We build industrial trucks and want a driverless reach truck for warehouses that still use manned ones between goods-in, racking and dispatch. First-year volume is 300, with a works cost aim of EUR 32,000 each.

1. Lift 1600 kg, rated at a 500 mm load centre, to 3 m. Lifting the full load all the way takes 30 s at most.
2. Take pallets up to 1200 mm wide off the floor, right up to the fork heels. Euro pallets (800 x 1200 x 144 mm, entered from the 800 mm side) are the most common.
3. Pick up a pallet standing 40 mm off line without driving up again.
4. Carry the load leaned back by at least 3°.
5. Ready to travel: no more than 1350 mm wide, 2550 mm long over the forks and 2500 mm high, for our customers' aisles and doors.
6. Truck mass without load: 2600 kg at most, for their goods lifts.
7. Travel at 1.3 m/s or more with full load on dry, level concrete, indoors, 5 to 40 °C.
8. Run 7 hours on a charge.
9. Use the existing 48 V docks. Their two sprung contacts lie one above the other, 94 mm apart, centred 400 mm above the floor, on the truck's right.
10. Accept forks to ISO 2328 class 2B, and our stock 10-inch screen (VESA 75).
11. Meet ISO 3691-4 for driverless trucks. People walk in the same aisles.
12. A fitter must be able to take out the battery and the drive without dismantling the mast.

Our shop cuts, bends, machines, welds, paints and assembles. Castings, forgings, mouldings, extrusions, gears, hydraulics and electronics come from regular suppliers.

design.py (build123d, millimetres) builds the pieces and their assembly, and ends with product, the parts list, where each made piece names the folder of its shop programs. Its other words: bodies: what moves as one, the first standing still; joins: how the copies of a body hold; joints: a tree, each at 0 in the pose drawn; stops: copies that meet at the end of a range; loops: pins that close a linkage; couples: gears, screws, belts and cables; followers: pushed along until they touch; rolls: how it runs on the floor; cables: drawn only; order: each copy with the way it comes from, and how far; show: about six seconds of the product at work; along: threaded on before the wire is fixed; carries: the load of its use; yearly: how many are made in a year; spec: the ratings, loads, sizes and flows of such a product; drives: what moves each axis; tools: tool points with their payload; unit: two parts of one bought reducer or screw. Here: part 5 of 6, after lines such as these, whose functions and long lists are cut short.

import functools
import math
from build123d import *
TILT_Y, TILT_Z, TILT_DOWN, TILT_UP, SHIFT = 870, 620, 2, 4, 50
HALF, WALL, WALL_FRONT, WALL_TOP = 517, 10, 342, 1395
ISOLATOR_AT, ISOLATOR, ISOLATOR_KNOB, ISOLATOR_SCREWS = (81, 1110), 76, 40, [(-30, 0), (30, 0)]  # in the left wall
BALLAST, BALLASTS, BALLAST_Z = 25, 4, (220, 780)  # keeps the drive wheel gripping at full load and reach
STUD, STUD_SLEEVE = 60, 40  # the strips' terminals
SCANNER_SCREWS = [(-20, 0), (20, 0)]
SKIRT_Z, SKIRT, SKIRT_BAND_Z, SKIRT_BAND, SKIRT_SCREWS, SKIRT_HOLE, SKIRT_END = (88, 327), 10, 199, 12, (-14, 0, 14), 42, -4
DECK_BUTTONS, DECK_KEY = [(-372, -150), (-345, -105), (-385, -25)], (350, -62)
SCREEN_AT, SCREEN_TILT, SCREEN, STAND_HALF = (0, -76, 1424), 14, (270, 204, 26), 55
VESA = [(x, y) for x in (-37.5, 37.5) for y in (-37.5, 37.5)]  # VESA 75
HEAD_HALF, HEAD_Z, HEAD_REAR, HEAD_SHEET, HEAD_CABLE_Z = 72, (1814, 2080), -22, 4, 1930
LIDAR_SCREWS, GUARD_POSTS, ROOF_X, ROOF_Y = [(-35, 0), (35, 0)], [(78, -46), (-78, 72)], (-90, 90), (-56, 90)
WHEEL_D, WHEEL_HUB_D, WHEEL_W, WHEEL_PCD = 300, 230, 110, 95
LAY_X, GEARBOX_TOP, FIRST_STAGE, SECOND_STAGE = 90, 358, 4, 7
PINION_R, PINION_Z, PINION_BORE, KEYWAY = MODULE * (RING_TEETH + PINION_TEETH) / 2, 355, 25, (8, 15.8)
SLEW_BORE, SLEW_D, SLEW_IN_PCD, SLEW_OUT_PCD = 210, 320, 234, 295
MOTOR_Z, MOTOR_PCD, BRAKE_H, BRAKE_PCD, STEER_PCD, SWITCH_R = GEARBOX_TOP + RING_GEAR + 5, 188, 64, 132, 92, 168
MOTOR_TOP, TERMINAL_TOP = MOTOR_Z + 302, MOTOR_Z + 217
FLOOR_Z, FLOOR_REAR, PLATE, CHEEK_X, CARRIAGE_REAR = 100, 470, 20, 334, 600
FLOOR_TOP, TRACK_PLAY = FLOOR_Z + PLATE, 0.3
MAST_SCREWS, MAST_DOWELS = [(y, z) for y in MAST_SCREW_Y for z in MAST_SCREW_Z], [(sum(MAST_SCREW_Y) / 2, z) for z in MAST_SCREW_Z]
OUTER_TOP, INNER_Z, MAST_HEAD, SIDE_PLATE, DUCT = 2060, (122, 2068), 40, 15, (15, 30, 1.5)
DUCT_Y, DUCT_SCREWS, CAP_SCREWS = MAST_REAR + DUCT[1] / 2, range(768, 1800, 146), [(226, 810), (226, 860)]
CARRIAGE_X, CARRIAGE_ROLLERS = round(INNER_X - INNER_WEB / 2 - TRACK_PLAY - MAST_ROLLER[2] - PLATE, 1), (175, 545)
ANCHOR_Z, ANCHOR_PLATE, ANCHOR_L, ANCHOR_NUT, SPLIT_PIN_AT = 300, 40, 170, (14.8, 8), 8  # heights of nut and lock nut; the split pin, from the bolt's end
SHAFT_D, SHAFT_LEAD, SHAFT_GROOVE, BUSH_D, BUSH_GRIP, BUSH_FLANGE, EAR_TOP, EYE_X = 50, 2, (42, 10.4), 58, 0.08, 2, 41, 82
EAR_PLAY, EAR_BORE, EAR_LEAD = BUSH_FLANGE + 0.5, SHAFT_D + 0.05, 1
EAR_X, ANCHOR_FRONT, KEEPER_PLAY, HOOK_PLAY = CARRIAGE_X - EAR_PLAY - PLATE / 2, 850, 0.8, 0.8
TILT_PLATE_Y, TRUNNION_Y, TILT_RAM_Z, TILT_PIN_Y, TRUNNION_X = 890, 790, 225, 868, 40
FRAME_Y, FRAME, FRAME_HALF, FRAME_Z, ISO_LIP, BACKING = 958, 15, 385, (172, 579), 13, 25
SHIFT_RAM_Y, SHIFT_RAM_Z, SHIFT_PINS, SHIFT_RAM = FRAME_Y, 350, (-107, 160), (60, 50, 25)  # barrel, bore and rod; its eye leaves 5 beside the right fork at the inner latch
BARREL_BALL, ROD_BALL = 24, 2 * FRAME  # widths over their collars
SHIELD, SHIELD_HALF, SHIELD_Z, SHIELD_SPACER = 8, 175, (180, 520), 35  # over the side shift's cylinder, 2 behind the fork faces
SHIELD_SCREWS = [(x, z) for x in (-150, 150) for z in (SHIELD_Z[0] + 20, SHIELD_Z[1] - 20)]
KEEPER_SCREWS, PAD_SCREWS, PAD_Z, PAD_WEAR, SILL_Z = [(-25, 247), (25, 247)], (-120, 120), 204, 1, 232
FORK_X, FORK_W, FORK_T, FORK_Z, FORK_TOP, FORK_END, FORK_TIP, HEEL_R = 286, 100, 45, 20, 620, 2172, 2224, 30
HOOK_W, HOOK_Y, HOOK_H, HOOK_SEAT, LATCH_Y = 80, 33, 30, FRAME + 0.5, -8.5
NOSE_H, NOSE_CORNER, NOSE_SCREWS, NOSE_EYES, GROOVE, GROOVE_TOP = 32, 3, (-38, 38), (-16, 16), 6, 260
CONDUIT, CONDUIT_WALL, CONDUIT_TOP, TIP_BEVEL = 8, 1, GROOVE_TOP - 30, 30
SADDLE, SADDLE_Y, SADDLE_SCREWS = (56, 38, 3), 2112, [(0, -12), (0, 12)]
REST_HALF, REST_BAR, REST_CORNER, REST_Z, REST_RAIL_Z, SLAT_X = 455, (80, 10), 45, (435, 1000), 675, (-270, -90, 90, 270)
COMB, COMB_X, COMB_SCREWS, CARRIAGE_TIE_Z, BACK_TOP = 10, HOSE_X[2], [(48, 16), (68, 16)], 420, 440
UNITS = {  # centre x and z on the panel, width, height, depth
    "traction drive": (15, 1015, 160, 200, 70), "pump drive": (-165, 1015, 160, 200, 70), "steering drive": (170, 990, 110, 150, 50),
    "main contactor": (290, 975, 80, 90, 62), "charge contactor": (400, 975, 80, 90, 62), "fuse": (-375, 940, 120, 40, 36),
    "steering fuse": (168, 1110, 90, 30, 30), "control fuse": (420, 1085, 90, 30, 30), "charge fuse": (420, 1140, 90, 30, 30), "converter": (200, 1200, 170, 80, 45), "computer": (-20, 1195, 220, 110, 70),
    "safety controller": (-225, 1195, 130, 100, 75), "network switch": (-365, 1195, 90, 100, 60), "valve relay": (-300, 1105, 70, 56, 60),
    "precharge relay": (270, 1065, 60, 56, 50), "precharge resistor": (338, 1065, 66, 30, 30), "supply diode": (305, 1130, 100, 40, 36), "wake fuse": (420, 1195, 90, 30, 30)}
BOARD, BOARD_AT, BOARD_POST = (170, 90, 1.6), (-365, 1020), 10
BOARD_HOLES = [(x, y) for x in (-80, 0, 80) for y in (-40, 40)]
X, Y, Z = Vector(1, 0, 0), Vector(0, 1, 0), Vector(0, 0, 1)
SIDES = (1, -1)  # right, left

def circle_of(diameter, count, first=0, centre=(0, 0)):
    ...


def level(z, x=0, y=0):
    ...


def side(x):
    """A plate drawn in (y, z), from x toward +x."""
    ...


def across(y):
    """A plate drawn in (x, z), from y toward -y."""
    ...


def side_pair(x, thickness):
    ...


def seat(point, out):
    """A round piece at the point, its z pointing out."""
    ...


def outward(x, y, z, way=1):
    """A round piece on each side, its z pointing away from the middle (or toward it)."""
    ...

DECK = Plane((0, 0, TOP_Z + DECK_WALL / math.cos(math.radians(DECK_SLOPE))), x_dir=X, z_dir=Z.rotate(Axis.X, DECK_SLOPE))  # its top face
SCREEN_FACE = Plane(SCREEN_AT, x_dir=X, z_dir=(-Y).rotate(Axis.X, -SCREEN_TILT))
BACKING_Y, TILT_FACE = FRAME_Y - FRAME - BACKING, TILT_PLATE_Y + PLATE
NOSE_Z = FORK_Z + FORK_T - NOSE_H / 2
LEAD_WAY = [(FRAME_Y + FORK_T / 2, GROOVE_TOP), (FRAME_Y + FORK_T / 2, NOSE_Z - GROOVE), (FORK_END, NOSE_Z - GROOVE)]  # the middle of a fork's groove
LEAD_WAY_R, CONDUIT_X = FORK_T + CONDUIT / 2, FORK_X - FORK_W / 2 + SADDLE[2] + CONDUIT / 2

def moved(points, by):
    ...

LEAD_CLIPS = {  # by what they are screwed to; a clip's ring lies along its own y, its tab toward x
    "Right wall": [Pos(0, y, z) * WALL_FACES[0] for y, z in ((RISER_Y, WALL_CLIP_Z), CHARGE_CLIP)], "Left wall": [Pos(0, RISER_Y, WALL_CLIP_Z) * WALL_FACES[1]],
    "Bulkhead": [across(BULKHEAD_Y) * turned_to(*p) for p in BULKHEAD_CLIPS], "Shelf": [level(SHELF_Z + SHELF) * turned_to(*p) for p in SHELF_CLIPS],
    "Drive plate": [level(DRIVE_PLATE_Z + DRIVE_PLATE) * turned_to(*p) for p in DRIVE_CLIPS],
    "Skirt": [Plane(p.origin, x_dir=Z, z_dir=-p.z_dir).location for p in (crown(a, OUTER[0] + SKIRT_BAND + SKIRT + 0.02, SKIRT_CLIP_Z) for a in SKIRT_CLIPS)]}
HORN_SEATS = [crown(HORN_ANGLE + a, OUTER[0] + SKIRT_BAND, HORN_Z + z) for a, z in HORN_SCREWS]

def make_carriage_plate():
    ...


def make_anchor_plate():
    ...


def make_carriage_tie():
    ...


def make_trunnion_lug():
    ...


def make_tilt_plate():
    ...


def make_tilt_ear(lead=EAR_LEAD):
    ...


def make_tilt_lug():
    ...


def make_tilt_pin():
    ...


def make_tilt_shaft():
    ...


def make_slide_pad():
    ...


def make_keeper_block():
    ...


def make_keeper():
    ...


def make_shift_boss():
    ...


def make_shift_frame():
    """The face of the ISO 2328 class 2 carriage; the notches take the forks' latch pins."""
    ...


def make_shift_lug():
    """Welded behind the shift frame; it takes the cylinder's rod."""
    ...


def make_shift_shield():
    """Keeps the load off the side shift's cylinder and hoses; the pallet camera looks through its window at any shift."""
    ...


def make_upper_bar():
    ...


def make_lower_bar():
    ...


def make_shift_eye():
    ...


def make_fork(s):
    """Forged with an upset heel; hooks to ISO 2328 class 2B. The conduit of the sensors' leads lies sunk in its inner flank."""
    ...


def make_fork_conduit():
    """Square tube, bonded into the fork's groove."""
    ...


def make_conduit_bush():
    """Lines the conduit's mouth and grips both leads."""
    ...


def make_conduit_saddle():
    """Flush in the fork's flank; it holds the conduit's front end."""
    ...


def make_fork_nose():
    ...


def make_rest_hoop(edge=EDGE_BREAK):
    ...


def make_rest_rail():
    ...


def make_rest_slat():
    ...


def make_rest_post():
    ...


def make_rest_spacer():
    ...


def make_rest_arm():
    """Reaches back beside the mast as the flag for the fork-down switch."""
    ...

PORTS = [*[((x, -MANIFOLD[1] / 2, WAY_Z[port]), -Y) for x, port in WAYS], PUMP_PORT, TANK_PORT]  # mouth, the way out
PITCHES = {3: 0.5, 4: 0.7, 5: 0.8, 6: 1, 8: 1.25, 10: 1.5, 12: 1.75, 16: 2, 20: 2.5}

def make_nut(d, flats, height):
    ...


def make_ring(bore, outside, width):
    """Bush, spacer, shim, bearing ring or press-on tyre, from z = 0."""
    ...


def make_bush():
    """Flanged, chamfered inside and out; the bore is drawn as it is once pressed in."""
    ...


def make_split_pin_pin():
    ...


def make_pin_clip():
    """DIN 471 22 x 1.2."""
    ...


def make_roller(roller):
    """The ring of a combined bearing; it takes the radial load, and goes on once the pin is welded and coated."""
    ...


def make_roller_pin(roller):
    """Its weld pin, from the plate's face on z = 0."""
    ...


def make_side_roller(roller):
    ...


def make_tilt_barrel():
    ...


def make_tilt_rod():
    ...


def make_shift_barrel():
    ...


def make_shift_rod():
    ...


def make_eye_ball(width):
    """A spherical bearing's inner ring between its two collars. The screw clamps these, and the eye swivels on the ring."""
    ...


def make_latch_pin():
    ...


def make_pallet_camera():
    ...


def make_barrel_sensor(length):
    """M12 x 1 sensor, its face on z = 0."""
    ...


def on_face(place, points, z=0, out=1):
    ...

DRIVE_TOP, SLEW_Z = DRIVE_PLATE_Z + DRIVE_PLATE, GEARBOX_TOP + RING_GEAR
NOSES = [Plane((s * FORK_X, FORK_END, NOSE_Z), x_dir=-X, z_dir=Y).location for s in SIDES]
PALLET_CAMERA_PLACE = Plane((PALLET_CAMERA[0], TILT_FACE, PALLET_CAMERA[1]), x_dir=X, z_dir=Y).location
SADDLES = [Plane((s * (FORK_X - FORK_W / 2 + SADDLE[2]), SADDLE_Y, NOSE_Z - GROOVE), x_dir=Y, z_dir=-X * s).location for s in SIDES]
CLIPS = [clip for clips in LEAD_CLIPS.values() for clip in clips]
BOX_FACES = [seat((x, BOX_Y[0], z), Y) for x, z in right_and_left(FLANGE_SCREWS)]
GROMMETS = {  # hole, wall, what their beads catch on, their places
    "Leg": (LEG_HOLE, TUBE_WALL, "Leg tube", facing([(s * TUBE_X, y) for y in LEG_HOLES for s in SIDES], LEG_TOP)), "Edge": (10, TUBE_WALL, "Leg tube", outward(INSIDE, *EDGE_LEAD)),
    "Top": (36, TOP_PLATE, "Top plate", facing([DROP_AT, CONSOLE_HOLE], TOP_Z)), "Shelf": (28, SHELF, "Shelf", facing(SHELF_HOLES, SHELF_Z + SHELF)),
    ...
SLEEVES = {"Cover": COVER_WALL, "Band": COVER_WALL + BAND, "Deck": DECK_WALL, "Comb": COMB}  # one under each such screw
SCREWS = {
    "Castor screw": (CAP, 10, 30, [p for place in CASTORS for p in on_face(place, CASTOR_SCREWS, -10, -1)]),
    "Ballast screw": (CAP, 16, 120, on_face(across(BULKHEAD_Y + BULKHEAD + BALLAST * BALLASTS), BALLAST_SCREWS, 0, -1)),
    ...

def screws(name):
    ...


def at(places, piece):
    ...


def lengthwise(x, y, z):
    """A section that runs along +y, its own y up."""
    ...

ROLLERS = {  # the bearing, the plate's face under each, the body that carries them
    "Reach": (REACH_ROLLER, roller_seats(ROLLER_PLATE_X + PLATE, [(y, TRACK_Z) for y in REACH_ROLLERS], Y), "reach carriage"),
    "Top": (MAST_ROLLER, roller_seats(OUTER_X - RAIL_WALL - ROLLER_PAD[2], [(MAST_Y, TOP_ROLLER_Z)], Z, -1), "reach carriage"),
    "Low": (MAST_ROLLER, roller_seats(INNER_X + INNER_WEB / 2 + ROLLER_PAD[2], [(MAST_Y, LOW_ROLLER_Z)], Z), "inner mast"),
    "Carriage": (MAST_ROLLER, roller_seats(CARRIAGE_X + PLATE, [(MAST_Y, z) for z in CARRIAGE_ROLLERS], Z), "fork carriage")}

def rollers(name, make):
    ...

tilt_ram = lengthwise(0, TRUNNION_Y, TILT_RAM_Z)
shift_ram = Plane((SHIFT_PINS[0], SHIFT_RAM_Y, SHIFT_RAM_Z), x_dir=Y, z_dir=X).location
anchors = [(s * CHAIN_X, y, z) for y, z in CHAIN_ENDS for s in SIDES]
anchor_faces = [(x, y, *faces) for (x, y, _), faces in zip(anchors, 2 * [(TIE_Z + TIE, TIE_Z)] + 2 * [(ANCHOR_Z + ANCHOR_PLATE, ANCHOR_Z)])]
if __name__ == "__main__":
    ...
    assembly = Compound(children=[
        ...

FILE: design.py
        *at([Pos(x, y, z) for x, y, top, under in anchor_faces for z in (top, under - ANCHOR_NUT[0])], make_nut(16, 24, ANCHOR_NUT[0])),  # Anchor nut
        *at([Pos(x, y, under - sum(ANCHOR_NUT)) for x, y, _, under in anchor_faces], make_nut(16, 24, ANCHOR_NUT[1])),  # Anchor lock nut
        *at([seat((x, y - 8, z + SPLIT_PIN_AT - ANCHOR_L), -Y) for x, y, z in anchors], make_split_pin_pin()),  # Split pin
        *at(side_pair(CARRIAGE_X, PLATE), make_carriage_plate()),  # Carriage plate
        level(ANCHOR_Z) * make_anchor_plate(),  # Anchor plate-1
        level(CARRIAGE_TIE_Z) * make_carriage_tie(),  # Carriage tie-1
        *rollers("Carriage", make_roller_pin),  # Carriage roller pin
        *rollers("Carriage", make_roller),  # Carriage roller
        *rollers("Carriage", make_side_roller),  # Carriage side roller
        *at(outward(CARRIAGE_X, TILT_Y, TILT_Z) + outward(EYE_X, TILT_Y, TILT_Z), make_bush()),  # Bush
        *at(side_pair(TRUNNION_X, PLATE), make_trunnion_lug()),  # Trunnion lug
        tilt_ram * make_tilt_barrel(),  # Tilt barrel-1
        tilt_ram * make_tilt_rod(),  # Tilt rod-1
        across(TILT_FACE) * make_tilt_plate(),  # Tilt plate-1
        *at(side_pair(CARRIAGE_X - EAR_PLAY - PLATE, PLATE), make_tilt_ear()),  # Tilt ear
        *at(side_pair(21, SIDE_PLATE), make_tilt_lug()),  # Tilt lug
        seat((-24 - SIDE_PLATE, TILT_PIN_Y, TILT_RAM_Z), X) * make_tilt_pin(),  # Tilt pin-1
        seat((21.45 + SIDE_PLATE, TILT_PIN_Y, TILT_RAM_Z), X) * make_pin_clip(),  # Pin clip-1
        side(-CARRIAGE_X - PLATE) * Pos(TILT_Y, TILT_Z) * make_tilt_shaft(),  # Tilt shaft-1
        across(BACKING_Y) * make_slide_pad(),  # Slide pad-1
        lengthwise(0, TILT_FACE, KEEPER_SCREWS[0][1]) * make_keeper_block(),  # Keeper block-1
        across(FRAME_Y + KEEPER_PLAY + WALL) * make_keeper(),  # Keeper-1
        seat((SHIFT_PINS[0], TILT_FACE - 15, SHIFT_RAM_Z), Y) * make_shift_boss(),  # Shift boss-1
        shift_ram * make_shift_barrel(),  # Shift barrel-1
        shift_ram * make_shift_rod(),  # Shift rod-1
        seat((SHIFT_PINS[0], SHIFT_RAM_Y, SHIFT_RAM_Z), Y) * make_eye_ball(BARREL_BALL),  # Barrel ball-1
        seat((SHIFT_PINS[1], SHIFT_RAM_Y, SHIFT_RAM_Z), Y) * make_eye_ball(ROD_BALL),  # Rod ball-1
        across(FRAME_Y - FRAME) * make_shift_lug(),  # Shift lug-1
        across(FRAME_Y + SHIELD_SPACER + SHIELD) * make_shift_shield(),  # Shift shield-1
        *at([seat((x, FRAME_Y, z), Y) for x, z in SHIELD_SCREWS], make_ring(8.4, 20, SHIELD_SPACER)),  # Shield spacer
        PALLET_CAMERA_PLACE * make_pallet_camera(),  # Pallet camera-1
        across(FRAME_Y) * make_shift_frame(),  # Shift frame-1
        across(FRAME_Y - FRAME) * make_upper_bar(),  # Upper bar-1
        across(BACKING_Y + BACKING / 2) * Pos(0, PAD_Z) * make_lower_bar(),  # Lower bar-1
        *at(side_pair(EYE_X, PLATE), make_shift_eye()),  # Shift eye
        Pos(FORK_X, 0) * make_fork(1),  # Right fork-1
        Pos(-FORK_X, 0) * make_fork(-1),  # Left fork-1
        *at([Pos(s * CONDUIT_X, 0) for s in SIDES], make_fork_conduit()),  # Fork conduit
        *at([level(CONDUIT_TOP, s * CONDUIT_X, LEAD_WAY[0][0]) for s in SIDES], make_conduit_bush()),  # Conduit bush
        *at(SADDLES, make_conduit_saddle()),  # Conduit saddle
        *at([Pos(s * FORK_X, FRAME_Y + LATCH_Y, FRAME_Z[1] + HOOK_H) for s in SIDES], make_latch_pin()),  # Latch pin
        *at(NOSES, make_fork_nose()),  # Fork nose
        *at([p for place in NOSES for p in on_face(place, [(x, -GROOVE) for x in NOSE_EYES], FORK_TIP - FORK_END - 1, -1)], make_barrel_sensor(38)),  # Tip sensor
        Location() * make_rest_hoop(),  # Backrest hoop-1
        level(REST_RAIL_Z, 0, FRAME_Y + FORK_T - REST_BAR[0] / 2) * make_rest_rail(),  # Backrest rail-1
        *at([level(REST_RAIL_Z + REST_BAR[1], x, FRAME_Y + 18) for x in SLAT_X], make_rest_slat()),  # Backrest slat
        *at(side_pair(FRAME_HALF, PLATE), make_rest_post()),  # Backrest post
        *at(side_pair(FRAME_HALF + PLATE, REST_HALF - REST_BAR[1] - FRAME_HALF - PLATE), make_rest_spacer()),  # Backrest spacer
        side(REST_HALF - REST_BAR[1]) * make_rest_arm(),  # Backrest arm-1
        *screws("Castor screw"),  # Castor screw
        *screws("Ballast screw"),  # Ballast screw
        *screws("Battery screw"),  # Battery screw
        *screws("Bay screw"),  # Bay screw
        *screws("Charge block screw"),  # Charge block screw
        *screws("Charge strip screw"),  # Charge strip screw
        *screws("Box screw"),  # Box screw
        *screws("End screw"),  # End screw
        *screws("Pulley screw"),  # Pulley screw
        *screws("Pod screw"),  # Pod screw
        *screws("Rear scanner screw"),  # Rear scanner screw
        *screws("Leg scanner screw"),  # Leg scanner screw
        *screws("Skirt screw"),  # Skirt screw
        *screws("Cover screw"),  # Cover screw
        *screws("Band screw"),  # Band screw
        *screws("Deck screw"),  # Deck screw
        *screws("Stand screw"),  # Stand screw
        *screws("Screen screw"),  # Screen screw
        *screws("Radio screw"),  # Radio screw
        *screws("Encoder screw"),  # Encoder screw
        *screws("Sensor box screw"),  # Sensor box screw
        *screws("Barrel tab screw"),  # Barrel tab screw
        *screws("Tower screw"),  # Tower screw
        *screws("Head screw"),  # Head screw
        *screws("Hood screw"),  # Hood screw
        *screws("Spot screw"),  # Spot screw
        *screws("Tower camera screw"),  # Tower camera screw
        *screws("Lamp screw"),  # Lamp screw
        *screws("Lidar screw"),  # Lidar screw
        *screws("Lidar plate screw"),  # Lidar plate screw
        *screws("Post screw"),  # Post screw
        *screws("Guard screw"),  # Guard screw
        *screws("Drive plate screw"),  # Drive plate screw
        *screws("Slew outer screw"),  # Slew outer screw
        *screws("Slew inner screw"),  # Slew inner screw
        *screws("Target screw"),  # Target screw
        *screws("Motor screw"),  # Motor screw
        *screws("Brake screw"),  # Brake screw
        *screws("Motor encoder screw"),  # Motor encoder screw
        *screws("Wheel screw"),  # Wheel screw
        *screws("Steering motor screw"),  # Steering motor screw
        *screws("Pack screw"),  # Pack screw
        *screws("Manifold screw"),  # Manifold screw
        *screws("Comb screw"),  # Comb screw
        *screws("Fan screw"),  # Fan screw
        *screws("Fan guard screw"),  # Fan guard screw
        *screws("Isolator screw"),  # Isolator screw
        *screws("Panel screw"),  # Panel screw
        *screws("Unit screw"),  # Unit screw
        *screws("Board screw"),  # Board screw
        *screws("Mast screw"),  # Mast screw
        *screws("Axle screw"),  # Axle screw
        *screws("Rod screw"),  # Rod screw
        *screws("Trunnion screw"),  # Trunnion screw
        *screws("Shaft screw"),  # Shaft screw
        *screws("Pad screw"),  # Pad screw
        *screws("Keeper screw"),  # Keeper screw
        *screws("Barrel screw"),  # Barrel screw
        *screws("Rod eye screw"),  # Rod eye screw
        *screws("Pallet camera screw"),  # Pallet camera screw
        *screws("Nose screw"),  # Nose screw
        *screws("Backrest screw"),  # Backrest screw
        *screws("Load axle screw"),  # Load axle screw
        *screws("Horn screw"),  # Horn screw
        *screws("Hatch screw"),  # Hatch screw
        *screws("Clip screw"),  # Clip screw
        *screws("Drag screw"),  # Drag screw
        *screws("Valve screw"),  # Valve screw
        *screws("Cap screw"),  # Cap screw
        *screws("Duct screw"),  # Duct screw
        *screws("Rail band screw"),  # Rail band screw
        *screws("Barrel keeper screw"),  # Barrel keeper screw
        *screws("Runner screw"),  # Runner screw
        *screws("Door screw"),  # Door screw
        *screws("Trunking screw"),  # Trunking screw
        *screws("Lead clip screw"),  # Lead clip screw
        *screws("Carrier screw"),  # Carrier screw
        *screws("Skirt end screw"),  # Skirt end screw
        *screws("Axle stop screw"),  # Axle stop screw
        *screws("Stub screw"),  # Stub screw
        *screws("Shield screw"),  # Shield screw
        *screws("Saddle screw"),  # Saddle screw
    ])


# ================================================================ the product
S355, S235, C45, CRMO = "structural steel S355", "mild steel S235", "steel C45", "alloy steel 42CrMo4"
ALU, POM = "aluminium 6061-T6", "acetal (POM)"
PAINT, ZINC, STEEL, BLACK = "#2b2b2d paint", "zinc steel", "steel", "black plastic"
pieces, copies, bodies = {}, {}, {"chassis": []}


def enter(name, homes, entry):
    """homes: the body of each copy."""
    pieces[name], copies[name] = entry, [f"{name}-{k + 1}" for k in range(len(homes))]
    for copy, home in zip(copies[name], homes):
        bodies.setdefault(home, []).append(copy)


def made(name, homes, material=S355, finish=PAINT):
    enter(name, homes, {"folder": name.lower().replace(" ", "_"), "material": material, "finish": finish})


def bought(name, homes, what, finish=None, grams=None, threads=None, material=None):
    facts = {"bought": what, "finish": finish, "grams": grams, "threads": threads, "material": material}
    enter(name, homes, {key: value for key, value in facts.items() if value})


def thread(d, starts, along, depth, male=False, pitch=None):
    return [{"male": male, "d": d, "pitch": pitch or PITCHES[d], "from": list(p), "to": list(Vector(p) + along * depth)} for p in starts]


def each_side(name):
    return [f"right {name}", f"left {name}"]


CHASSIS, STEERED, DRIVEN, ROTOR = ["chassis"], ["steered gearbox"], ["drive wheel"], ["motor rotor"]
REACH, MAST, CARRIAGE, TILTED, SHIFTED = ["reach carriage"], ["inner mast"], ["fork carriage"], ["tilt frame"], ["forks"]

for name in ("Bulkhead", "Right wall", "Left wall", "Shelf", "Drive plate", "Screen stand"):
    made(name, CHASSIS)
for name in ("Stool", "Ram anchor", "Leg track", "Leg tube", "Leg flange", "Box back", "Box top", "Box cheek", "Lane cheek", "Box flare"):
    made(name, 2 * CHASSIS)
for name in ("Top plate", "Bridge", "Cover hoop", "Bay floor", "Bay panel", "Skirt", "Skirt band", "Bumper plate", "Scanner guard", "Scanner roof",
             "Tower foot", "Column", "Column cap", "Head bracket", "Head roof", "Camera hood", "Hood visor", "Tray", "Hatch", "Battery door", "Battery hook"):
    made(name, CHASSIS, S235)
for name in ("Post", "Cover strip", "Pod back", "Pod roof", "Pod skirt", "Pod guard", "Gusset", "Skirt block", "Edge carrier", "Leg cap"):
    made(name, 2 * CHASSIS, S235)
made("Ballast plate", BALLASTS * CHASSIS, S235)
made("Battery runner", 2 * CHASSIS, POM, "white plastic")
made("Cover", CHASSIS, "ABS", "#c4c5c8 paint")
made("Band", CHASSIS, "ABS", "#ff6a13 plastic")
made("Deck", CHASSIS, "ABS", BLACK)
made("Charge block", CHASSIS, POM, "#3f8a35 plastic")
made("Charge strip", 2 * CHASSIS, "copper", "copper")
made("Lidar plate", CHASSIS, ALU, PAINT)
made("Lidar guard", CHASSIS, ALU, PAINT)
made("Scanner spacer", 2 * CHASSIS, ALU, PAINT)
made("Guard post", 2 * CHASSIS)
made("Manifold", CHASSIS, ALU, "aluminium")
made("Panel", CHASSIS, ALU, "aluminium")
made("Valve board", CHASSIS, "FR4", "green")
made("Load hub", each_side("load wheel"), S355, "blackened steel")
made("Load spacer", 2 * CHASSIS, S355, "blackened steel")
made("Load axle", 2 * CHASSIS, CRMO, "blackened steel")
made("End plate", CHASSIS + REACH + ["steering pinion"] + 2 * MAST, S235, "blackened steel")
made("Ram pin", CHASSIS + REACH, CRMO, "blackened steel")
made("Ring gear", STEERED, C45, STEEL)
made("Pinion", ["steering pinion"], CRMO, STEEL)
made("Drive hub", DRIVEN, S355, "blackened steel")
for name in ("Carriage floor", "Carriage back", "Lower tie", "Top tie"):
    made(name, REACH)
for name in ("Roller plate", "Roller strap", "Carriage cheek", "Ram lug", "Outer rail", "Mast foot", "Mast lug", "Mast duct"):
    made(name, 2 * REACH)
made("Drag bracket", REACH, S235)
made("Rail band", 2 * REACH, S235)
made("Barrel keeper", 2 * REACH, S235)
made("Mast shim", 4 * REACH, S235, "blackened steel")
made("Hose comb", 2 * REACH + CARRIAGE + REACH, POM, BLACK)
made("Top axle", 2 * REACH)
for name in ("Head cap", "Mast stub", "Sheave plate", "Sheave pin", "Foot tie", "Height cam"):
    made(name, 2 * MAST)
made("Mast head", MAST)
made("Sheave", each_side("sheave"), CRMO, "blackened steel")
made("Pulley sleeve", MAST, C45, "blackened steel")
made("Hose pulley", ["hose pulley"], POM, BLACK)
made("Carriage plate", 2 * CARRIAGE)
made("Anchor plate", CARRIAGE)
made("Carriage tie", CARRIAGE)
made("Trunnion lug", 2 * CARRIAGE)
made("Tilt plate", TILTED)
made("Tilt ear", 2 * TILTED)
made("Tilt lug", 2 * TILTED)
made("Tilt pin", TILTED, CRMO, "blackened steel")
made("Tilt shaft", TILTED, "hardened shaft steel", "chrome")
made("Slide pad", TILTED, POM, "white plastic")
for name in ("Keeper block", "Keeper", "Shift boss"):
    made(name, TILTED)
for name in ("Shift frame", "Upper bar", "Lower bar", "Shift lug", "Shift shield"):
    made(name, SHIFTED)
made("Shift eye", 2 * SHIFTED)
made("Fork nose", 2 * SHIFTED, ALU, PAINT)
made("Fork conduit", 2 * SHIFTED, S235)
made("Conduit saddle", 2 * SHIFTED, S235)
for name, count in (("hoop", 1), ("rail", 1), ("slat", len(SLAT_X)), ("post", 2), ("spacer", 2), ("arm", 1)):
    made(f"Backrest {name}", count * SHIFTED, S235)

bought("Inner rail", 2 * MAST, "rolled mast I-profile 130 x 62, S450J2, cut to length, notched and drilled", PAINT, 45000, material=S355)
for s, hand in zip(SIDES, ("Right", "Left")):
    bought(f"{hand} fork", SHIFTED, f"forged fork ISO 2328 class 2B, 100 x 45, 1000 kg at 500, tested to ISO 2330, with cable groove, {hand.lower()} hand", PAINT, 62800,
           thread(8, [(x, FORK_END, NOSE_Z + 5) for x in NOSE_SCREWS], -Y, 22) + thread(12, [(0, FRAME_Y + LATCH_Y, FRAME_Z[1] + HOOK_H)], -Z, HOOK_H)
           + thread(4, [(s * (SADDLE[2] - FORK_W / 2), *p) for p in moved(SADDLE_SCREWS, (SADDLE_Y, NOSE_Z - GROOVE))], X * s, 9), CRMO)
bought("Drag chain end", CHASSIS + REACH, "end link of a drag chain 88 x 14 inside, bend radius 60", BLACK, 55, material="PA6-GF30")
bought("Cable clip", CHASSIS, "rubber-lined clip DIN 3016, 27 x 20", ZINC, 25)
bought("Lead clip", len(CLIPS) * CHASSIS, "rubber-lined clip DIN 3016, 18 x 12", ZINC, 10)
bought("Wall trunking", 2 * CHASSIS, "trunking 40 x 25 with retaining lips, 760 long", "grey plastic", 180, material="PVC")
bought("Roof trunking", CHASSIS, "trunking 40 x 25 with retaining lips, 520 long", "grey plastic", 125, material="PVC")
bought("Runner sleeve", 2 * CHASSIS, "spacer sleeve 10.5 x 16 x 5", ZINC, 4.5)
bought("Shield spacer", 4 * SHIFTED, "spacer sleeve 8.4 x 20 x 35", ZINC, 71)
bought("Box washer", len(BOX_FACES) * CHASSIS, "ISO7089 M16")
bought("Mast washer", 2 * len(MAST_SCREWS) * REACH, "ISO7089 M20")
bought("Box dowel", 4 * CHASSIS, "ISO2338 12x40")
bought("Mast dowel", 4 * REACH, "ISO2338 16x40")
bought("Rear edge", CHASSIS, "safety edge 15 x 32, 8k2, self-adhesive, bent to shape", "#3a3a3c rubber", 800, material="rubber EPDM")
bought("Leg edge", 2 * CHASSIS, "safety edge 15 x 32, 8k2, self-adhesive, 1065 long", "#3a3a3c rubber", 500, material="rubber EPDM")
bought("Load tyre", each_side("load wheel"), "press-on tyre 210 x 76, polyurethane 95 Shore A on a steel band, bore H7", "#3a3a3c plastic", 2400)
bought("Drive tyre", DRIVEN, "press-on tyre 300 x 110, polyurethane 92 Shore A on a steel band, bore H7", "#3a3a3c plastic", 7000)
bought("Wheel bearing inner", 4 * CHASSIS, "ball bearing 6207-2RS C3", STEEL, 110)
bought("Wheel bearing outer", 2 * each_side("load wheel"), "ball bearing 6207-2RS C3", STEEL, 180)
bought("Sheave bearing inner", 2 * MAST, "double-row ball bearing 4208-2RS C3, 40 x 80 x 23", STEEL, 190)
bought("Sheave bearing outer", each_side("sheave"), "double-row ball bearing 4208-2RS C3, 40 x 80 x 23", STEEL, 310)
bought("Circlip", each_side("sheave"), "bore circlip DIN 472 80 x 2.5, groove 83.5 x 2.65", "blackened spring steel", 24, material="spring steel")
bought("Lock nut", 3 * CHASSIS + 3 * REACH, "sensor lock nut M12 x 1", "brass", 4, thread(12, [(0, 0, 0)], Z, 4, pitch=1))
COMB_HOMES = 4 * REACH + 2 * CARRIAGE + 2 * REACH
for name, length in SLEEVES.items():
    bought(f"{name} sleeve", COMB_HOMES if name == "Comb" else len(SCREWS[f"{name} screw"][3]) * CHASSIS, f"flanged spacer sleeve 6.2 x 8 x {length}, flange 16", ZINC, round(1.3 + 0.16 * length, 1))
for name, (hole, wall, _, places) in GROMMETS.items():
    bought(f"{name} grommet", REACH if name == "Hose" else len(places) * CHASSIS, f"rubber grommet for a {hole} mm hole, {wall} mm wall", "black rubber", round(hole * (wall + 8) / 150, 1), material="rubber")
bought("Duct plug", 2 * REACH, "ribbed tube plug 30 x 15", BLACK, 3, material="LDPE")
bought("Conduit bush", 2 * SHIFTED, "rubber plug grommet for a 6 x 6 bore and two leads of 2.5", "black rubber", 0.4, material="rubber")
bought("Duct spacer", 2 * len(DUCT_SCREWS) * REACH, "spacer sleeve 4.3 x 7 x 13.5", "aluminium", 1)
bought("Deck seal", CHASSIS, "self-adhesive foam tape 5 x 1.5", "black rubber", 2, material="foam")
bought("Pin clip", TILTED, "shaft circlip DIN 471 22 x 1.2, groove 21 x 1.3", "blackened spring steel", 1.5, material="spring steel")
bought("Hood nut", 4 * CHASSIS, "ISO7040 M5")
bought("Charge stud", 2 * CHASSIS, "copper terminal stud M8 x 60", "copper", 25, thread(8, [(0, 0, 0)], Z, STUD, True), "copper")
bought("Stud sleeve", 2 * CHASSIS, "insulating sleeve 8.2 x 12.8 x 40", BLACK, 4, material="PA6-GF30")
bought("Stud nut", 4 * CHASSIS, "ISO4032 M8")
bought("Cable lug", 2 * CHASSIS, "ring terminal M8, 16 mm2", "copper", 3, material="copper")
bought("Wheel shim", 4 * CHASSIS, "shim ring DIN 988 35 x 45 x 2", STEEL, 10)  # picked to suit the welded box
bought("Bush", 2 * CARRIAGE + 2 * SHIFTED, "flanged bronze bush 50 x 58 x 22 with graphite plugs, outside s6", "bronze", 135, material="phosphor bronze")
bought("Lidar spacer", 4 * CHASSIS, "spacer sleeve 4.3 x 10 x 8", "aluminium", 1)
bought("Standoff", len(BOARD_HOLES) * CHASSIS, "hexagon standoff M3 x 10, male and female", "brass", 2, thread(3, [(0, 0, 0)], -Z, 5, True) + thread(3, [(0, 0, BOARD_POST)], -Z, 8))
bought("Anchor nut", 4 * REACH + 4 * CARRIAGE, "ISO4032 M16")
bought("Anchor lock nut", 2 * REACH + 2 * CARRIAGE, "ISO4035 M16")
bought("Split pin", 2 * REACH + 2 * CARRIAGE, "split pin ISO1234 4 x 25, zinc-plated steel", ZINC, 2.924, material="mild steel")
bought("Panel nut", 7 * CHASSIS, "panel nut M22 x 1.5", "grey plastic", 4, thread(22, [(0, 0, 0)], Z, 6, pitch=1.5))
bought("Button nut", len(DECK_BUTTONS) * CHASSIS, "panel nut M16 x 1", "brass", 4, thread(16, [(0, 0, 0)], Z, 4, pitch=1))
CASTOR = "sprung swivel castor, 100 x 40 polyurethane, 400 kg, spring of 40 N/mm set to 0.6 kN at ride height, 8 to its solid stop"
bought("Castor mount", 2 * CHASSIS, CASTOR, ZINC, 4200)
bought("Castor fork", each_side("castor fork"), CASTOR, ZINC, 1700)
bought("Castor wheel", each_side("castor wheel"), CASTOR, "#3a3a3c plastic", 1100)
SLEWING = "slewing ring 210 x 320 x 40, four-point ball bearing, sealed, with centring diameters"
bought("Slewing ring outer", CHASSIS, SLEWING, STEEL, 7000, thread(12, [(*p, 40) for p in circle_of(SLEW_OUT_PCD, 12, 15)], -Z, 28))

bought("Slewing ring inner", STEERED, SLEWING, STEEL, 5000)
GEARBOX = "upright wheel gearbox 28:1, helical and spiral bevel, oil bath, 900 Nm"
bought("Gearbox", STEERED, GEARBOX, "dark grey paint", 26000, thread(10, [(*p, GEARBOX_TOP) for p in circle_of(SLEW_IN_PCD, 8, 22.5)], -Z, 21)
       + thread(8, [(*p, MOTOR_Z) for p in circle_of(MOTOR_PCD, 4, 45)], -Z, 20))
bought("Gearbox input", ROTOR, GEARBOX, STEEL, 250)
bought("Gearbox lay shaft", ["lay shaft"], GEARBOX, STEEL, 3000)
bought("Gearbox output", DRIVEN, GEARBOX, STEEL, 8000, thread(12, [(*p, 15) for p in circle_of(WHEEL_PCD, 5)], Z, 20))
MOTOR = "induction motor 48 V 3.5 kW, 2700 rpm, 12 Nm, keyed shaft at both ends"
bought("Traction stator", STEERED, MOTOR, "black paint", 22000, thread(6, [(*p, MOTOR_TOP) for p in circle_of(BRAKE_PCD, 3, 90)], -Z, 20))
bought("Traction rotor", ROTOR, MOTOR, STEEL, 12000)
BRAKE = "spring-applied brake 32 N m, 24 V 40 W, bore 25"
bought("Brake", STEERED, BRAKE, ZINC, 4900, thread(4, [(x, 0, BRAKE_H) for x in (-36, 36)], -Z, 12))
bought("Brake disc", ROTOR, BRAKE, "black", 415)
bought("Motor encoder", STEERED, "safety encoder 58 mm, hollow shaft 12, 24 V", "aluminium", 300)
SERVO = "servo motor 48 V 750 W with planetary gearbox 50:1 and absolute safety encoder"
bought("Steering motor", CHASSIS, SERVO, "black paint", 5750)
bought("Steering rotor", ["steering rotor"], SERVO, STEEL, 750)
bought("Steering shaft", ["steering pinion"], SERVO, STEEL, 800, thread(12, [(0, 0, PINION_Z - DRIVE_TOP + 0.5)], Z, 25))
bought("Steering switch", 3 * CHASSIS, "inductive proximity switch M12 x 1, flush, 4 mm, 24 V", "brass", 40, thread(12, [(0, 0, 0)], Z, 70, True, 1))
bought("Tip sensor", 4 * SHIFTED, "photoelectric sensor M12 x 1, 24 V", "red plastic", 20, thread(12, [(0, 0, 0)], Z, 38, True, 1))
for name, (roller, places, home) in ROLLERS.items():
    what = "combined bearing {0:g} x {1:g}, {2:g} high with its adjustable side roller, on its weld pin {3:g} x {4:g}".format(*roller)
    bought(f"{name} roller pin", len(places) * [home], what, STEEL, 1050 if name == "Reach" else 500, material=S355)
    bought(f"{name} side roller", len(places) * [home], what, STEEL, 950 if name == "Reach" else 400)
    bought(f"{name} roller", [f"{name.lower()} roller {k + 1}" for k in range(len(places))], what, STEEL, 2250 if name == "Reach" else 1100)
TELESCOPE = "double-acting telescopic hydraulic cylinder, two stages 60/50 and 40/25, stroke 850, cushioned, with load-holding valves, 250 bar"
bought("Reach stage", ["reach stage"], TELESCOPE, "chrome", 4500)
SHIFTER = "hydraulic cylinder 50/25 x 100, eye ends with greased spherical plain bearings GE 16 and hardened collars, with load-holding valves and position sensor, 250 bar"
bought("Barrel ball", TILTED, SHIFTER, STEEL, 45)
bought("Rod ball", SHIFTED, SHIFTER, STEEL, 50)
for name, homes, rod_homes, what, grams in (
        ("Reach", CHASSIS, REACH, TELESCOPE, (8000, 3600)),
        ("Lift", 2 * REACH, 2 * MAST, "single-acting hydraulic cylinder 45/35 x 1470 with hose-burst valve, 250 bar", (12000, 14000)),
        ("Tilt", ["tilt barrel"], ["tilt rod"], "hydraulic cylinder 63/30 x 42 on trunnions, with counterbalance valve and position sensor, 250 bar", (2800, 1200)),
        ("Shift", TILTED, SHIFTED, SHIFTER, (2100, 1300))):
    bought(f"{name} barrel", homes, what, PAINT, grams[0])
    bought(f"{name} rod", rod_homes, what, "chrome", grams[1], name == "Lift" and thread(16, [(0, 0, INNER_Z[1] - FLOOR_TOP)], -Z, 32))
bought("Chain anchor", 2 * REACH + 2 * CARRIAGE, "chain anchor bolt M16 with clevis pin and split pin hole, for LH1234", "blackened steel", 330, thread(16, [(0, 0, -ANCHOR_L)], Z, ANCHOR_L - 30, True))
bought("Latch pin", 2 * SHIFTED, "fork latch pin, index plunger M12", ZINC, 40, thread(12, [(0, 0, 0)], -Z, 26, True))
bought("Power pack", CHASSIS, "hydraulic power pack: motor 48 V 4 kW, gear pump 6 cm3, 13 l tank, filter, check valve, relief at 165 bar", "dark grey paint", 48000)
STUD_END = thread(12, [(0, 0, 0)], -Z, 12, True, 1.5)
bought("Load valve", CHASSIS, "seated lift and lower valve ISO 4401-03 with load check and proportional, pressure-compensated lowering, NBR seals, 250 bar, two coils 24 V 20 W", BLACK, 1900)
bought("Direction valve", 3 * CHASSIS, "proportional spool valve 4/3 ISO 4401-03, pump shut and both ports to tank at rest, NBR seals, 250 bar, two coils 24 V 20 W", BLACK, 1900)
bought("Hose fitting", len(PORTS) * CHASSIS, "hydraulic hose fitting, stud M12 x 1.5 with NBR seal, 250 bar", ZINC, 40, STUD_END)
bought("Port plug", 3 * CHASSIS, "screw plug M12 x 1.5 with NBR seal, 250 bar", ZINC, 13, STUD_END)
bought("Pressure sensor", CHASSIS, "pressure sensor 250 bar, M12 x 1.5 with NBR seal, 24 V", "stainless steel", 60, STUD_END)
bought("Battery", CHASSIS, "lithium iron phosphate battery 48 V 125 Ah with BMS protection, thermistor, shunt, CAN port and charge-enable contact", "dark grey paint", 78000)
bought("Isolator", CHASSIS, "battery isolator switch 48 V 250 A, lockable", "red plastic", 450, thread(5, [(*p, 0) for p in ISOLATOR_SCREWS], Z, 12))
bought("Horn", CHASSIS, "warning sounder 24 V 3 W, 90 dB", BLACK, 110, [t for foot in HORN_SEATS for t in thread(5, [foot.offset(-SKIRT).origin], -foot.z_dir, 13)])
bought("Fan guard", CHASSIS, "finger guard 92 x 92", BLACK, 15)
bought("Fan", CHASSIS, "axial fan 92 x 92 x 25, 24 V 3 W", BLACK, 110)
for name, what, finish, grams in (
        ("Traction drive", "AC motor controller 48 V 250 A, CAN, with key input and safe torque off", "dark grey plastic", 2800),
        ("Pump drive", "AC pump controller 48 V 250 A, CAN, with key input", "dark grey plastic", 2800),
        ("Steering drive", "servo drive 48 V 50 A, CAN, with key input and safe torque off", "dark grey plastic", 900),
        ("Main contactor", "DC contactor 48 V 250 A, coil 24 V", BLACK, 700), ("Charge contactor", "DC contactor 48 V 100 A, coil 24 V", BLACK, 500),
        ("Fuse", "fuse 200 A 58 V in its holder", BLACK, 150), ("Steering fuse", "fuse 50 A 58 V in its holder", BLACK, 60),
        ("Control fuse", "fuse 20 A 58 V in its holder", BLACK, 60), ("Charge fuse", "fuse 80 A 58 V in its holder", BLACK, 60),
        ("Converter", "DC-DC converter 48 V to 24 V 400 W, fused, with enable input", "aluminium", 900), ("Computer", "fanless navigation computer 24 V 40 W, CAN, Ethernet", "aluminium", 1900),
        ("Safety controller", "safety controller 24 V, two channels, with encoder inputs", "yellow plastic", 500), ("Network switch", "Ethernet switch 24 V, 8 ports with PoE", "blue paint", 450),
        ("Valve relay", "safety relay, coil 24 V, two force-guided contacts 8 A", "yellow plastic", 150),
        ("Precharge relay", "DC relay 48 V 10 A, coil 24 V", BLACK, 90), ("Precharge resistor", "wire-wound resistor 10 ohm 50 W in aluminium case", "aluminium", 50),
        ("Supply diode", "double diode module 100 V 20 A, common cathode", BLACK, 100), ("Wake fuse", "fuse 20 A 58 V in its holder", BLACK, 60)):
    bought(name, CHASSIS, what, finish, grams)
bought("Wire encoder", CHASSIS + REACH, "draw-wire safety encoder 3.5 m, 24 V", "black paint", 450)
bought("Sensor box", REACH, "passive sensor distribution box, four sockets and a multicore trunk, 24 V", BLACK, 150)
bought("Carriage module", TILTED, "Ethernet I/O module, PoE, with a second port for a camera and eight inputs, 24 V 3 W", BLACK, 180)
bought("Height switch", 2 * REACH, "inductive proximity switch M12 x 1, short, flush, 2 mm, 24 V", BLACK, 20, thread(12, [(0, 0, 0)], Z, 30, True, 1))
bought("Down sensor", REACH, "photoelectric sensor M12 x 1, 24 V", BLACK, 20, thread(12, [(0, 0, 0)], Z, 38, True, 1))
SCANNER = "safety laser scanner 270 degrees, 24 V 4 W"
bought("Scanner", 3 * CHASSIS, SCANNER, BLACK, 200, thread(5, [(*p, 0) for p in SCANNER_SCREWS], Z, 12))
bought("Scanner head", 3 * CHASSIS, SCANNER, "#1d5f8a plastic", 50)
LIDAR = "navigation lidar 360 degrees, 24 V 10 W"
bought("Lidar", CHASSIS, LIDAR, "#3a3c40 paint", 750, thread(5, [(*p, 0) for p in LIDAR_SCREWS], Z, 12))
bought("Lidar window", CHASSIS, LIDAR, "#e8242b plastic", 50)
trunnions = lambda half: [t for s in SIDES for t in thread(5, [(s * half, 0, 0)], -X * s, 12)]
bought("Tower camera", CHASSIS, "3D obstacle camera 24 V 6 W", "#d9793a paint", 300, trunnions(HEAD_HALF - HEAD_SHEET - 3))
bought("Tower camera front", CHASSIS, "3D obstacle camera 24 V 6 W", "#9a9a9c plastic", 10)
bought("Pallet camera", TILTED, "3D pallet camera 24 V 6 W", "black paint", 250)
bought("Spot lamp", CHASSIS, "blue LED spot lamp 24 V 6 W", "#3a3a3c paint", 400, trunnions(HEAD_HALF - HEAD_SHEET))
bought("Turn lamp", 2 * CHASSIS, "LED turn lamp 24 V 2 W", "#141414 plastic", 90)
bought("Side light", 2 * CHASSIS, "LED status strip 24 V 2 W, self-adhesive", "#a8a8aa plastic", 15)
bought("Screen", CHASSIS, "touch screen 10 inch, 24 V 10 W, VESA 75", "#55565a paint", 1400, thread(4, [(*p, -SCREEN[2]) for p in VESA], Z, 10))
bought("Screen glass", CHASSIS, "touch screen 10 inch, 24 V 10 W, VESA 75", "#a9aaac plastic", 70)
bought("Radio", CHASSIS, "wireless client with rod aerial, 24 V 5 W", "black paint", 400)
bought("Dome aerial", 2 * CHASSIS, "dome aerial, M22 stud", "white plastic", 60, thread(22, [(0, 0, 0)], -Z, 22, True, 1.5))
STOP = "compact emergency stop switch, M22 barrel with two NC contacts and M12 plug, 24 V"
bought("Stop button", 4 * CHASSIS, STOP, BLACK, 40, thread(22, [(0, 0, 0)], -Z, 42, True, 1.5))
bought("Stop head", 4 * CHASSIS, STOP, "red plastic", 14)
bought("Stop collar", 2 * CHASSIS, STOP, "yellow plastic", 10)
bought("Stop guard", 2 * CHASSIS, STOP, "yellow plastic", 45)
bought("Button", len(DECK_BUTTONS) * CHASSIS, "panel push button 16 mm, 24 V", "stainless steel", 20, thread(16, [(0, 0, 0)], -Z, 30, True, 1))
bought("Key switch", CHASSIS, "panel key switch 22 mm, 2 positions, maintained, 1 NO, 48 V 4 A", "stainless steel", 59, thread(22, [(0, 0, 0)], -Z, 42, True, 1.5))

SCREW_HOMES = {"End screw": CHASSIS + REACH + ["steering pinion"] + MAST, "Encoder screw": 2 * CHASSIS + 2 * REACH, "Sensor box screw": 2 * REACH + 2 * TILTED,
               "Comb screw": COMB_HOMES, "Drag screw": 2 * CHASSIS + 2 * REACH}
for home, names in ((STEERED, "Slew inner, Target, Motor, Brake, Motor encoder"), (DRIVEN, "Wheel"), (REACH, "Mast, Axle, Axle stop, Barrel tab, Barrel keeper, Duct, Rail band"), (MAST, "Rod, Cap, Pulley, Stub"), (CARRIAGE, "Trunnion"),
                    (TILTED, "Shaft, Pad, Keeper, Barrel, Pallet camera"), (SHIFTED, "Rod eye, Nose, Backrest, Shield, Saddle")):
    SCREW_HOMES |= {f"{name} screw": home * len(SCREWS[f"{name} screw"][3]) for name in names.split(", ")}
for name, (standard, d, length, places) in SCREWS.items():
    bought(name, SCREW_HOMES.get(name, CHASSIS * len(places)), f"{standard} M{d}x{length}", "blackened steel")


def named(text):
    """'Post' is all its copies, 'Post-2' one of them; commas separate."""
    return [copy for name in text.split(", ") for copy in copies.get(name, [name])]


def join(kind, *pairs):
    """Each pair joins copy to copy in turn; the shorter list is repeated."""
    joins = []
    for pair in pairs:
        first, second = (named(text) for text in pair.split(" + "))
        joins += [[first[k % len(first)], second[k % len(second)], kind] for k in range(max(len(first), len(second)))]
    return joins


WALLS, FORKS = "Right wall, Left wall", named("Right fork, Left fork")
joins = join(  # MAG fillet and butt welds
    "weld", f"{WALLS} + Bulkhead", "Shelf + Bulkhead", f"{WALLS} + Shelf", "Stool + Shelf", "Stool + Bulkhead", "Ram anchor + Shelf", "Tray + Bulkhead", "Top plate + Bulkhead", f"{WALLS} + Top plate",
    f"{WALLS} + Bridge", "Post + Top plate", "Post + Bridge", f"{WALLS} + Cover hoop", f"{WALLS} + Cover strip", "Bay floor + Bulkhead", f"{WALLS} + Bay floor",
    "Leg track + Leg tube", "Leg flange + Leg track", "Leg flange + Leg tube", f"{WALLS} + Leg tube", "Leg track + Bulkhead", "Leg tube + Bulkhead",
    "Box cheek, Lane cheek + Box back", "Box cheek, Lane cheek + Box top", "Box back + Box top", "Box flare + Box top", "Box flare + Lane cheek",
    "Leg cap + Leg tube", "Skirt block + Leg track", "Battery hook + Bay floor", "Hood visor + Camera hood", "Pod back + Pod roof", "Pod back + Pod guard", "Pod skirt + Pod roof",
    "Skirt + Bumper plate", "Skirt band + Skirt", "Scanner guard + Bumper plate", "Scanner roof + Skirt",
    "Column + Tower foot", "Column cap + Column", "Gusset + Column", "Gusset + Tower foot", "Head roof + Head bracket",
    "Roller plate + Carriage floor", "Roller strap + Roller plate", "Roller strap + Carriage cheek", "Drag bracket + Carriage back",
    "Carriage cheek + Carriage floor", "Carriage back + Carriage floor", "Carriage cheek + Carriage back", "Ram lug + Carriage floor",
    "Reach roller pin-1, Reach roller pin-3, Reach roller pin-2, Reach roller pin-4 + Roller plate", "Top roller pin + Top axle", "Low roller pin + Mast stub",
    "Mast foot + Outer rail", "Mast foot + Lower tie", "Mast lug + Outer rail", "Mast lug + Top tie", "Outer rail + Top tie",
    "Inner rail + Foot tie-1", "Inner rail + Foot tie-2", "Height cam + Inner rail", "Inner rail + Mast head", "Sheave plate + Mast head", "Sheave pin + Sheave plate",
    "Carriage plate + Anchor plate", "Carriage plate + Carriage tie", "Carriage roller pin-1, Carriage roller pin-3, Carriage roller pin-2, Carriage roller pin-4 + Carriage plate",
    "Tilt ear + Tilt plate", "Tilt lug + Tilt plate", "Shift boss + Tilt plate", "Upper bar + Shift frame", "Lower bar + Shift frame", "Shift lug + Shift frame", "Shift eye + Shift frame", "Shift eye + Upper bar",
    "Backrest rail + Backrest hoop", "Backrest slat + Backrest rail", "Backrest slat + Backrest hoop", "Backrest spacer + Backrest hoop", "Backrest post + Backrest spacer",
    "Backrest post + Backrest rail", "Backrest arm + Backrest hoop")
joins += join(
    "press", "Load tyre + Load hub", "Wheel bearing outer + Load hub", "Drive tyre + Drive hub", "Mast dowel-1, Mast dowel-3, Mast dowel-2, Mast dowel-4 + Mast foot",
    "Box dowel-1, Box dowel-3, Box dowel-2, Box dowel-4 + Leg flange", "Sheave bearing outer + Sheave", "Bush + Carriage plate, Shift eye", "Tilt pin + Tilt lug", "Duct plug + Mast duct")
joins += join("snap", "Circlip + Sheave", "Pin clip + Tilt pin", *[f"{name} grommet + {holder}" for name, (_, _, holder, _) in GROMMETS.items()])
joins += join("braze", "Charge stud + Charge strip")
joins += join(  # thread locker
    "glue", "Tip sensor-1, Tip sensor-3, Tip sensor-2, Tip sensor-4 + Fork nose", "Wheel screw + Gearbox output", "End screw-3 + Steering shaft", "Slew inner screw + Gearbox",
    "Brake screw + Traction stator", "Shaft screw + Tilt ear", "Barrel screw + Shift boss", "Rod eye screw + Shift lug",
    *[f"{name} screw-{4 * k + n} + {holder}-{k + 1}" for name, holder in (("Mast", "Mast foot"), ("Box", "Leg flange"), ("Axle", "Top axle"), ("Stub", "Mast stub")) for k in (0, 1) for n in (1, 2, 3, 4)])
joins += join("glue", "Rear edge + Bumper plate", "Leg edge + Edge carrier", "Fork conduit + Right fork, Left fork", "Conduit bush + Fork conduit", "Side light + Cover", "Band + Cover", "Deck seal + Cover")


def put(way, travel, *texts):
    """One step for each text: those copies come from that way."""
    return [{"put": named(text), "from": list(way), "travel": travel} for text in texts]


def along_path(text, *moves):
    return [{"put": named(text), "path": [list(move) for move in moves]}]


def group(name, first, *steps):
    return [{"group": name, "steps": [{"put": named(first)}, *[step for some in steps for step in some]]}]


def drive_in(text, travel=None):
    """Screws go in along their own axes, one step for each direction."""
    ways = {}
    for copy in named(text):
        name, _, number = copy.rpartition("-")
        _, _, length, places = SCREWS[name]
        way = tuple(round(v, 6) + 0 for v in Plane(places[int(number) - 1]).z_dir)
        ways.setdefault((way, length), []).append(copy)
    return [{"put": some, "from": list(way), "travel": travel or length + 2} for (way, length), some in ways.items()]


def from_both_sides(travel, *names, way=1):
    """The first half of each piece's copies comes from the right, the rest from the left."""
    return [step for name in names for s, half in zip(SIDES, (copies[name][:len(copies[name]) // 2], copies[name][len(copies[name]) // 2:]))
            for step in put(X * s * way, travel, ", ".join(half))]


def numbered(name, *numbers):
    return ", ".join(f"{name}-{k}" for k in numbers)


def rings(name, *numbers):
    """What goes onto the combined bearings' pins after welding and coating."""
    return [f"{name} roller-{k}, {name} side roller-{k}" for k in numbers]


def clips_on(*holders, away=()):
    """The lead clips of those pieces, each with its screw."""
    owners = [holder for holder, clips in LEAD_CLIPS.items() for _ in clips]
    return [step for k, (holder, clip) in enumerate(zip(owners, CLIPS), 1) if holder in holders
            for name in ("Lead clip", "Lead clip screw") for step in along_path(f"{name}-{k}", Plane(clip).z_dir * 35, *away)]


def lock_anchors(*numbers):
    return [*put(-Z, 100, numbered("Anchor nut", *[2 * k for k in numbers]), numbered("Anchor lock nut", *numbers)), *put(-Y, 30, numbered("Split pin", *numbers))]


def leg_groups(k, s):
    out = X * s
    return [
        *group(f"leg {k}", f"Leg track-{k}", put(out, 60, f"Leg tube-{k}"), put(Y, 30, f"Leg flange-{k}"), put(-Y, 70, f"Leg cap-{k}", f"Skirt block-{k}")),
        *group(f"load wheel {k}", f"Load hub-{k}", put(out, 90, f"Load tyre-{k}"), put(-out, 30, f"Wheel bearing inner-{k}, Wheel bearing outer-{k}"),
               put(out, 70, f"Load spacer-{k}"), put(out, 30, f"Wheel bearing inner-{k + 2}, Wheel bearing outer-{k + 2}")),
        *group(f"wheel box {k}", f"Box back-{k}", put(Y, 30, f"Box cheek-{k}, Lane cheek-{k}", f"Box flare-{k}"), put(Z, 30, f"Box top-{k}")),
        *group(f"pod {k}", f"Pod back-{k}", put(Z, 20, f"Pod roof-{k}"), put(-Z, 80, f"Pod skirt-{k}"), put(-Z, 20, f"Pod guard-{k}")),
        *group(f"sheave {k}", f"Sheave-{k}", put(-out, 40, f"Sheave bearing inner-{k}, Sheave bearing outer-{k}", f"Circlip-{k}")),
        *group(f"duct {k}", f"Mast duct-{k}", put(Z, 20, f"Duct plug-{k}")),
        *group(f"low roller {k}", f"Mast stub-{k}", put(out, 40, f"Low roller pin-{k}", *rings("Low", k))),
        *group(f"top roller {k}", f"Top axle-{k}", put(-out, 40, f"Top roller pin-{k}", *rings("Top", k))),
        *group(f"inner rail {k}", f"Inner rail-{k}", put(out, 40, f"Height cam-{k}")),
        *group(f"fork {k}", FORKS[k - 1], put(-out, 20, f"Fork conduit-{k}", f"Conduit saddle-{k}"), put(Z, 8, f"Conduit bush-{k}"), drive_in(numbered("Saddle screw", 2 * k - 1, 2 * k)),
               put(Y, 60, f"Fork nose-{k}"), drive_in(f"Nose screw-{2 * k - 1}, Nose screw-{2 * k}"), put(Y, 45, f"Tip sensor-{2 * k - 1}, Tip sensor-{2 * k}"))]


def close_leg(k, s):
    out = X * s
    four = range(4 * k - 3, 4 * k + 1)
    return [*put(Y, 45, numbered("Box dowel", 2 * k - 1, 2 * k)), *put(Y, 60, f"@wheel box {k}"), *put(Y, 20, numbered("Box washer", *four)), *drive_in(numbered("Box screw", *four)),
            *put(-Z, 230, f"@load wheel {k}"), *put(-Z, 140, f"Wheel shim-{k}, Wheel shim-{k + 2}"),
            *put(out, 120, f"Load axle-{k}"), *drive_in(f"Load axle screw-{2 * k - 1}, Load axle screw-{2 * k}"), *put(out, 100, f"@pod {k}"), *drive_in(f"Pod screw-{2 * k - 1}, Pod screw-{2 * k}"),
            *put(out, 26, f"Pod grommet-{k}"),
            *put(Z, 60, f"Stop button-{k + 2}, Stop head-{k + 2}, Stop guard-{k}"), *along_path(f"Panel nut-{k + 2}", -Z * 40, Y * 270),
            *put(Y, 110, f"Scanner spacer-{k}", f"Scanner-{k + 1}, Scanner head-{k + 1}"), *drive_in(f"Leg scanner screw-{2 * k - 1}, Leg scanner screw-{2 * k}"),
            *put(out, 30, f"Edge carrier-{k}"), *drive_in(numbered("Carrier screw", *range(3 * k - 2, 3 * k + 1))), *put(out, 30, f"Leg edge-{k}")]


UNIT_NAMES = [name.capitalize() for name in UNITS]
order = [
    *leg_groups(1, 1), *leg_groups(2, -1),
    *group("drive wheel", "Drive hub", put(X, 120, "Drive tyre")),
    *group("drive", "Gearbox, Gearbox input, Gearbox lay shaft, Gearbox output", put(-X, 130, "@drive wheel"), drive_in("Wheel screw"), put(Z, 40, "Ring gear"), drive_in("Target screw"),
           put(Z, 50, "Slewing ring inner, Slewing ring outer"), drive_in("Slew inner screw"), put(Z, 60, "Drive plate"), drive_in("Slew outer screw"), put(Z, 100, "Steering switch", "Lock nut-1, Lock nut-2, Lock nut-3"), clips_on("Drive plate"),
           put(Z, 100, "Steering motor, Steering rotor, Steering shaft"), drive_in("Steering motor screw"), put(-Z, 40, "Pinion", "End plate-3"), drive_in("End screw-3"),
           put(Z, 140, "Traction stator, Traction rotor"), drive_in("Motor screw"), put(Z, 100, "Brake, Brake disc"), drive_in("Brake screw"), put(Z, 40, "Motor encoder"), drive_in("Motor encoder screw")),
    *[step for k in range(1, 5) for step in group(f"anchor {k}", f"Chain anchor-{k}", put(-Z, 140, f"Anchor nut-{2 * k - 1}"))],
    *group("manifold", "Manifold", put(-X, 20, "Port plug-1"), put(X, 20, "Port plug-2, Port plug-3"), put(Z, 20, "Pressure sensor"),
           [step for copy, (_, out) in zip(copies["Hose fitting"], PORTS) for step in put(out.rotate(Axis.X, 90), 20, copy)], put(-Y, 20, "Load valve", "Direction valve"), drive_in("Valve screw")),
    *[step for k in (1, 2) for step in group(f"charge strip {k}", f"Charge strip-{k}", put(-X, 10, f"Charge stud-{k}"), put(-X, 65, f"Stud sleeve-{k}"))],
    *group("panel", "Panel", put(-Y, 30, *UNIT_NAMES), drive_in("Unit screw"), put(-Y, 20, "Standoff", "Valve board"), drive_in("Board screw")),
    *group("reach carriage", "Carriage floor", from_both_sides(30, "Roller plate"), put(Z, 30, "Carriage cheek"), put(Z, 350, "Carriage back"), put(Z, 280, "Roller strap"),
           put(-Y, 30, "Drag bracket"), put(-Z, 30, "Ram lug"), from_both_sides(20, "Reach roller pin"), put(X, 60, *rings("Reach", 1, 2)), put(-X, 60, *rings("Reach", 3, 4)),
           put(-Y, 30, "Hose grommet"), put(-Z, 80, "Reach barrel, Reach stage, Reach rod"), put(X, 120, "Ram pin-2"), put(-X, 20, "End plate-2"), drive_in("End screw-2"),
           put(Z, 20, "Wire encoder-2", "Drag chain end-2", "Hose comb-1", "Comb sleeve-1, Comb sleeve-2"), drive_in("Encoder screw-3, Encoder screw-4, Drag screw-3, Drag screw-4, Comb screw-1, Comb screw-2")),
    *group("outer mast", "Top tie", put(Y, 30, "Outer rail"), from_both_sides(30, "Mast lug", "Mast foot"), put(-Y, 40, "Lower tie"),
           put(Z, 20, "Hose comb-2, Hose comb-4", numbered("Comb sleeve", 3, 4, 7, 8)), drive_in(numbered("Comb screw", 3, 4, 7, 8)), put(X, 30, "@duct 1"), put(-X, 30, "@duct 2"), from_both_sides(20, "Duct spacer"), drive_in("Duct screw"),
           put(Z, 150, "@anchor 1", "@anchor 2"), lock_anchors(1, 2), put(-Y, 20, "Sensor box"), drive_in("Sensor box screw-1, Sensor box screw-2"),
           from_both_sides(20, "Height switch"), put(X, 20, "Down sensor"), put(X, 30, "Lock nut-4, Lock nut-6"), put(-X, 30, "Lock nut-5")),
    *group("tilt frame", "Tilt plate", put(-Y, 30, "Tilt ear", "Tilt lug"), put(Y, 30, "Shift boss"), put(-Y, 50, "Tilt barrel, Tilt rod"), put(-X, 80, "Tilt pin"), put(X, 10, "Pin clip"), from_both_sides(30, "Trunnion lug"),
           put(Y, 20, "Slide pad", "Carriage module"), drive_in("Pad screw, Sensor box screw-3, Sensor box screw-4")),
    *group("shift frame", "Shift frame", put(-Y, 30, "Upper bar", "Lower bar", "Shift eye", "Shift lug"), put(-X, 25, "Bush-3"), put(X, 25, "Bush-4")),
    *group("backrest", "Backrest hoop", put(Y, 90, "Backrest rail", "Backrest slat"), put(-Y, 60, "Backrest spacer"), put(-Z, 340, "Backrest post"), put(-Y, 30, "Backrest arm")),
    *group("fork carriage", "Anchor plate", from_both_sides(30, "Carriage plate"), put(Z, 250, "Carriage tie"), from_both_sides(20, "Carriage roller pin"),
           put(X, 40, *rings("Carriage", 1, 2)), put(-X, 40, *rings("Carriage", 3, 4)),
           put(Z, 20, "Hose comb-3", "Comb sleeve-5, Comb sleeve-6"), drive_in("Comb screw-5, Comb screw-6"),
           put(Z, 150, "@anchor 3", "@anchor 4"), lock_anchors(3, 4), put(-X, 25, "Bush-1"), put(X, 25, "Bush-2"), put(Y, 220, "@tilt frame"), drive_in("Trunnion screw"), put(Y, 140, "@shift frame"), put(X, 420, "Tilt shaft"), drive_in("Shaft screw"),
           put(Y, 60, "Keeper block", "Keeper"), drive_in("Keeper screw"), put(Y, 60, "Shift barrel, Shift rod, Barrel ball, Rod ball"), drive_in("Barrel screw, Rod eye screw"),
           put(Y, 70, "Pallet camera"), drive_in("Pallet camera screw"), put(Y, 20, "Shield spacer", "Shift shield"), drive_in("Shield screw"),
           put(X, 170, "@fork 1"), put(-X, 170, "@fork 2"), put(Z, 50, "Latch pin"), put(Z, 340, "@backrest"), drive_in("Backrest screw")),
    *group("inner mast", "Mast head", put(-Z, 30, "@inner rail 1", "@inner rail 2", "Sheave plate"), put(-Y, 30, "Foot tie"), from_both_sides(50, "Sheave pin", way=-1),
           put(-X, 50, "@sheave 1", "End plate-4"), drive_in("End screw-4"), put(X, 50, "@sheave 2"), put(X, 90, "Pulley sleeve", "Hose pulley", "End plate-5"), drive_in("Pulley screw"),
           put(X, 40, "@low roller 1"), put(-X, 40, "@low roller 2"), drive_in("Stub screw"), put(-Z, 600, "@fork carriage")),
    *group("skirt", "Bumper plate", put(Z, 30, "Skirt", "Scanner guard"), put(-Y, 350, "Skirt band"), put(-Y, 80, "Scanner roof"), put(-Y, 400, "Rear edge"),
           put(Y, 90, "Scanner-1, Scanner head-1", "Horn"), drive_in("Rear scanner screw, Horn screw"), clips_on("Skirt")),
    *group("cover", "Cover", put(-Y, 300, "Band"), put(Z, 10, "Deck seal"), from_both_sides(20, "Side light")),
    *group("deck", "Deck", put(DECK.z_dir, 60, "Stop button-1, Stop head-1, Stop collar-1", "Stop button-2, Stop head-2, Stop collar-2", "Button", "Key switch"), put(-DECK.z_dir, 120, "Panel nut-1, Panel nut-2, Panel nut-7", "Button nut")),
    *group("screen", "Screen, Screen glass", put(-SCREEN_FACE.z_dir, 30, "Screen stand"), drive_in("Screen screw")),
    *group("tower", "Tower foot", put(Z, 30, "Column", "Column cap"), from_both_sides(30, "Gusset")),
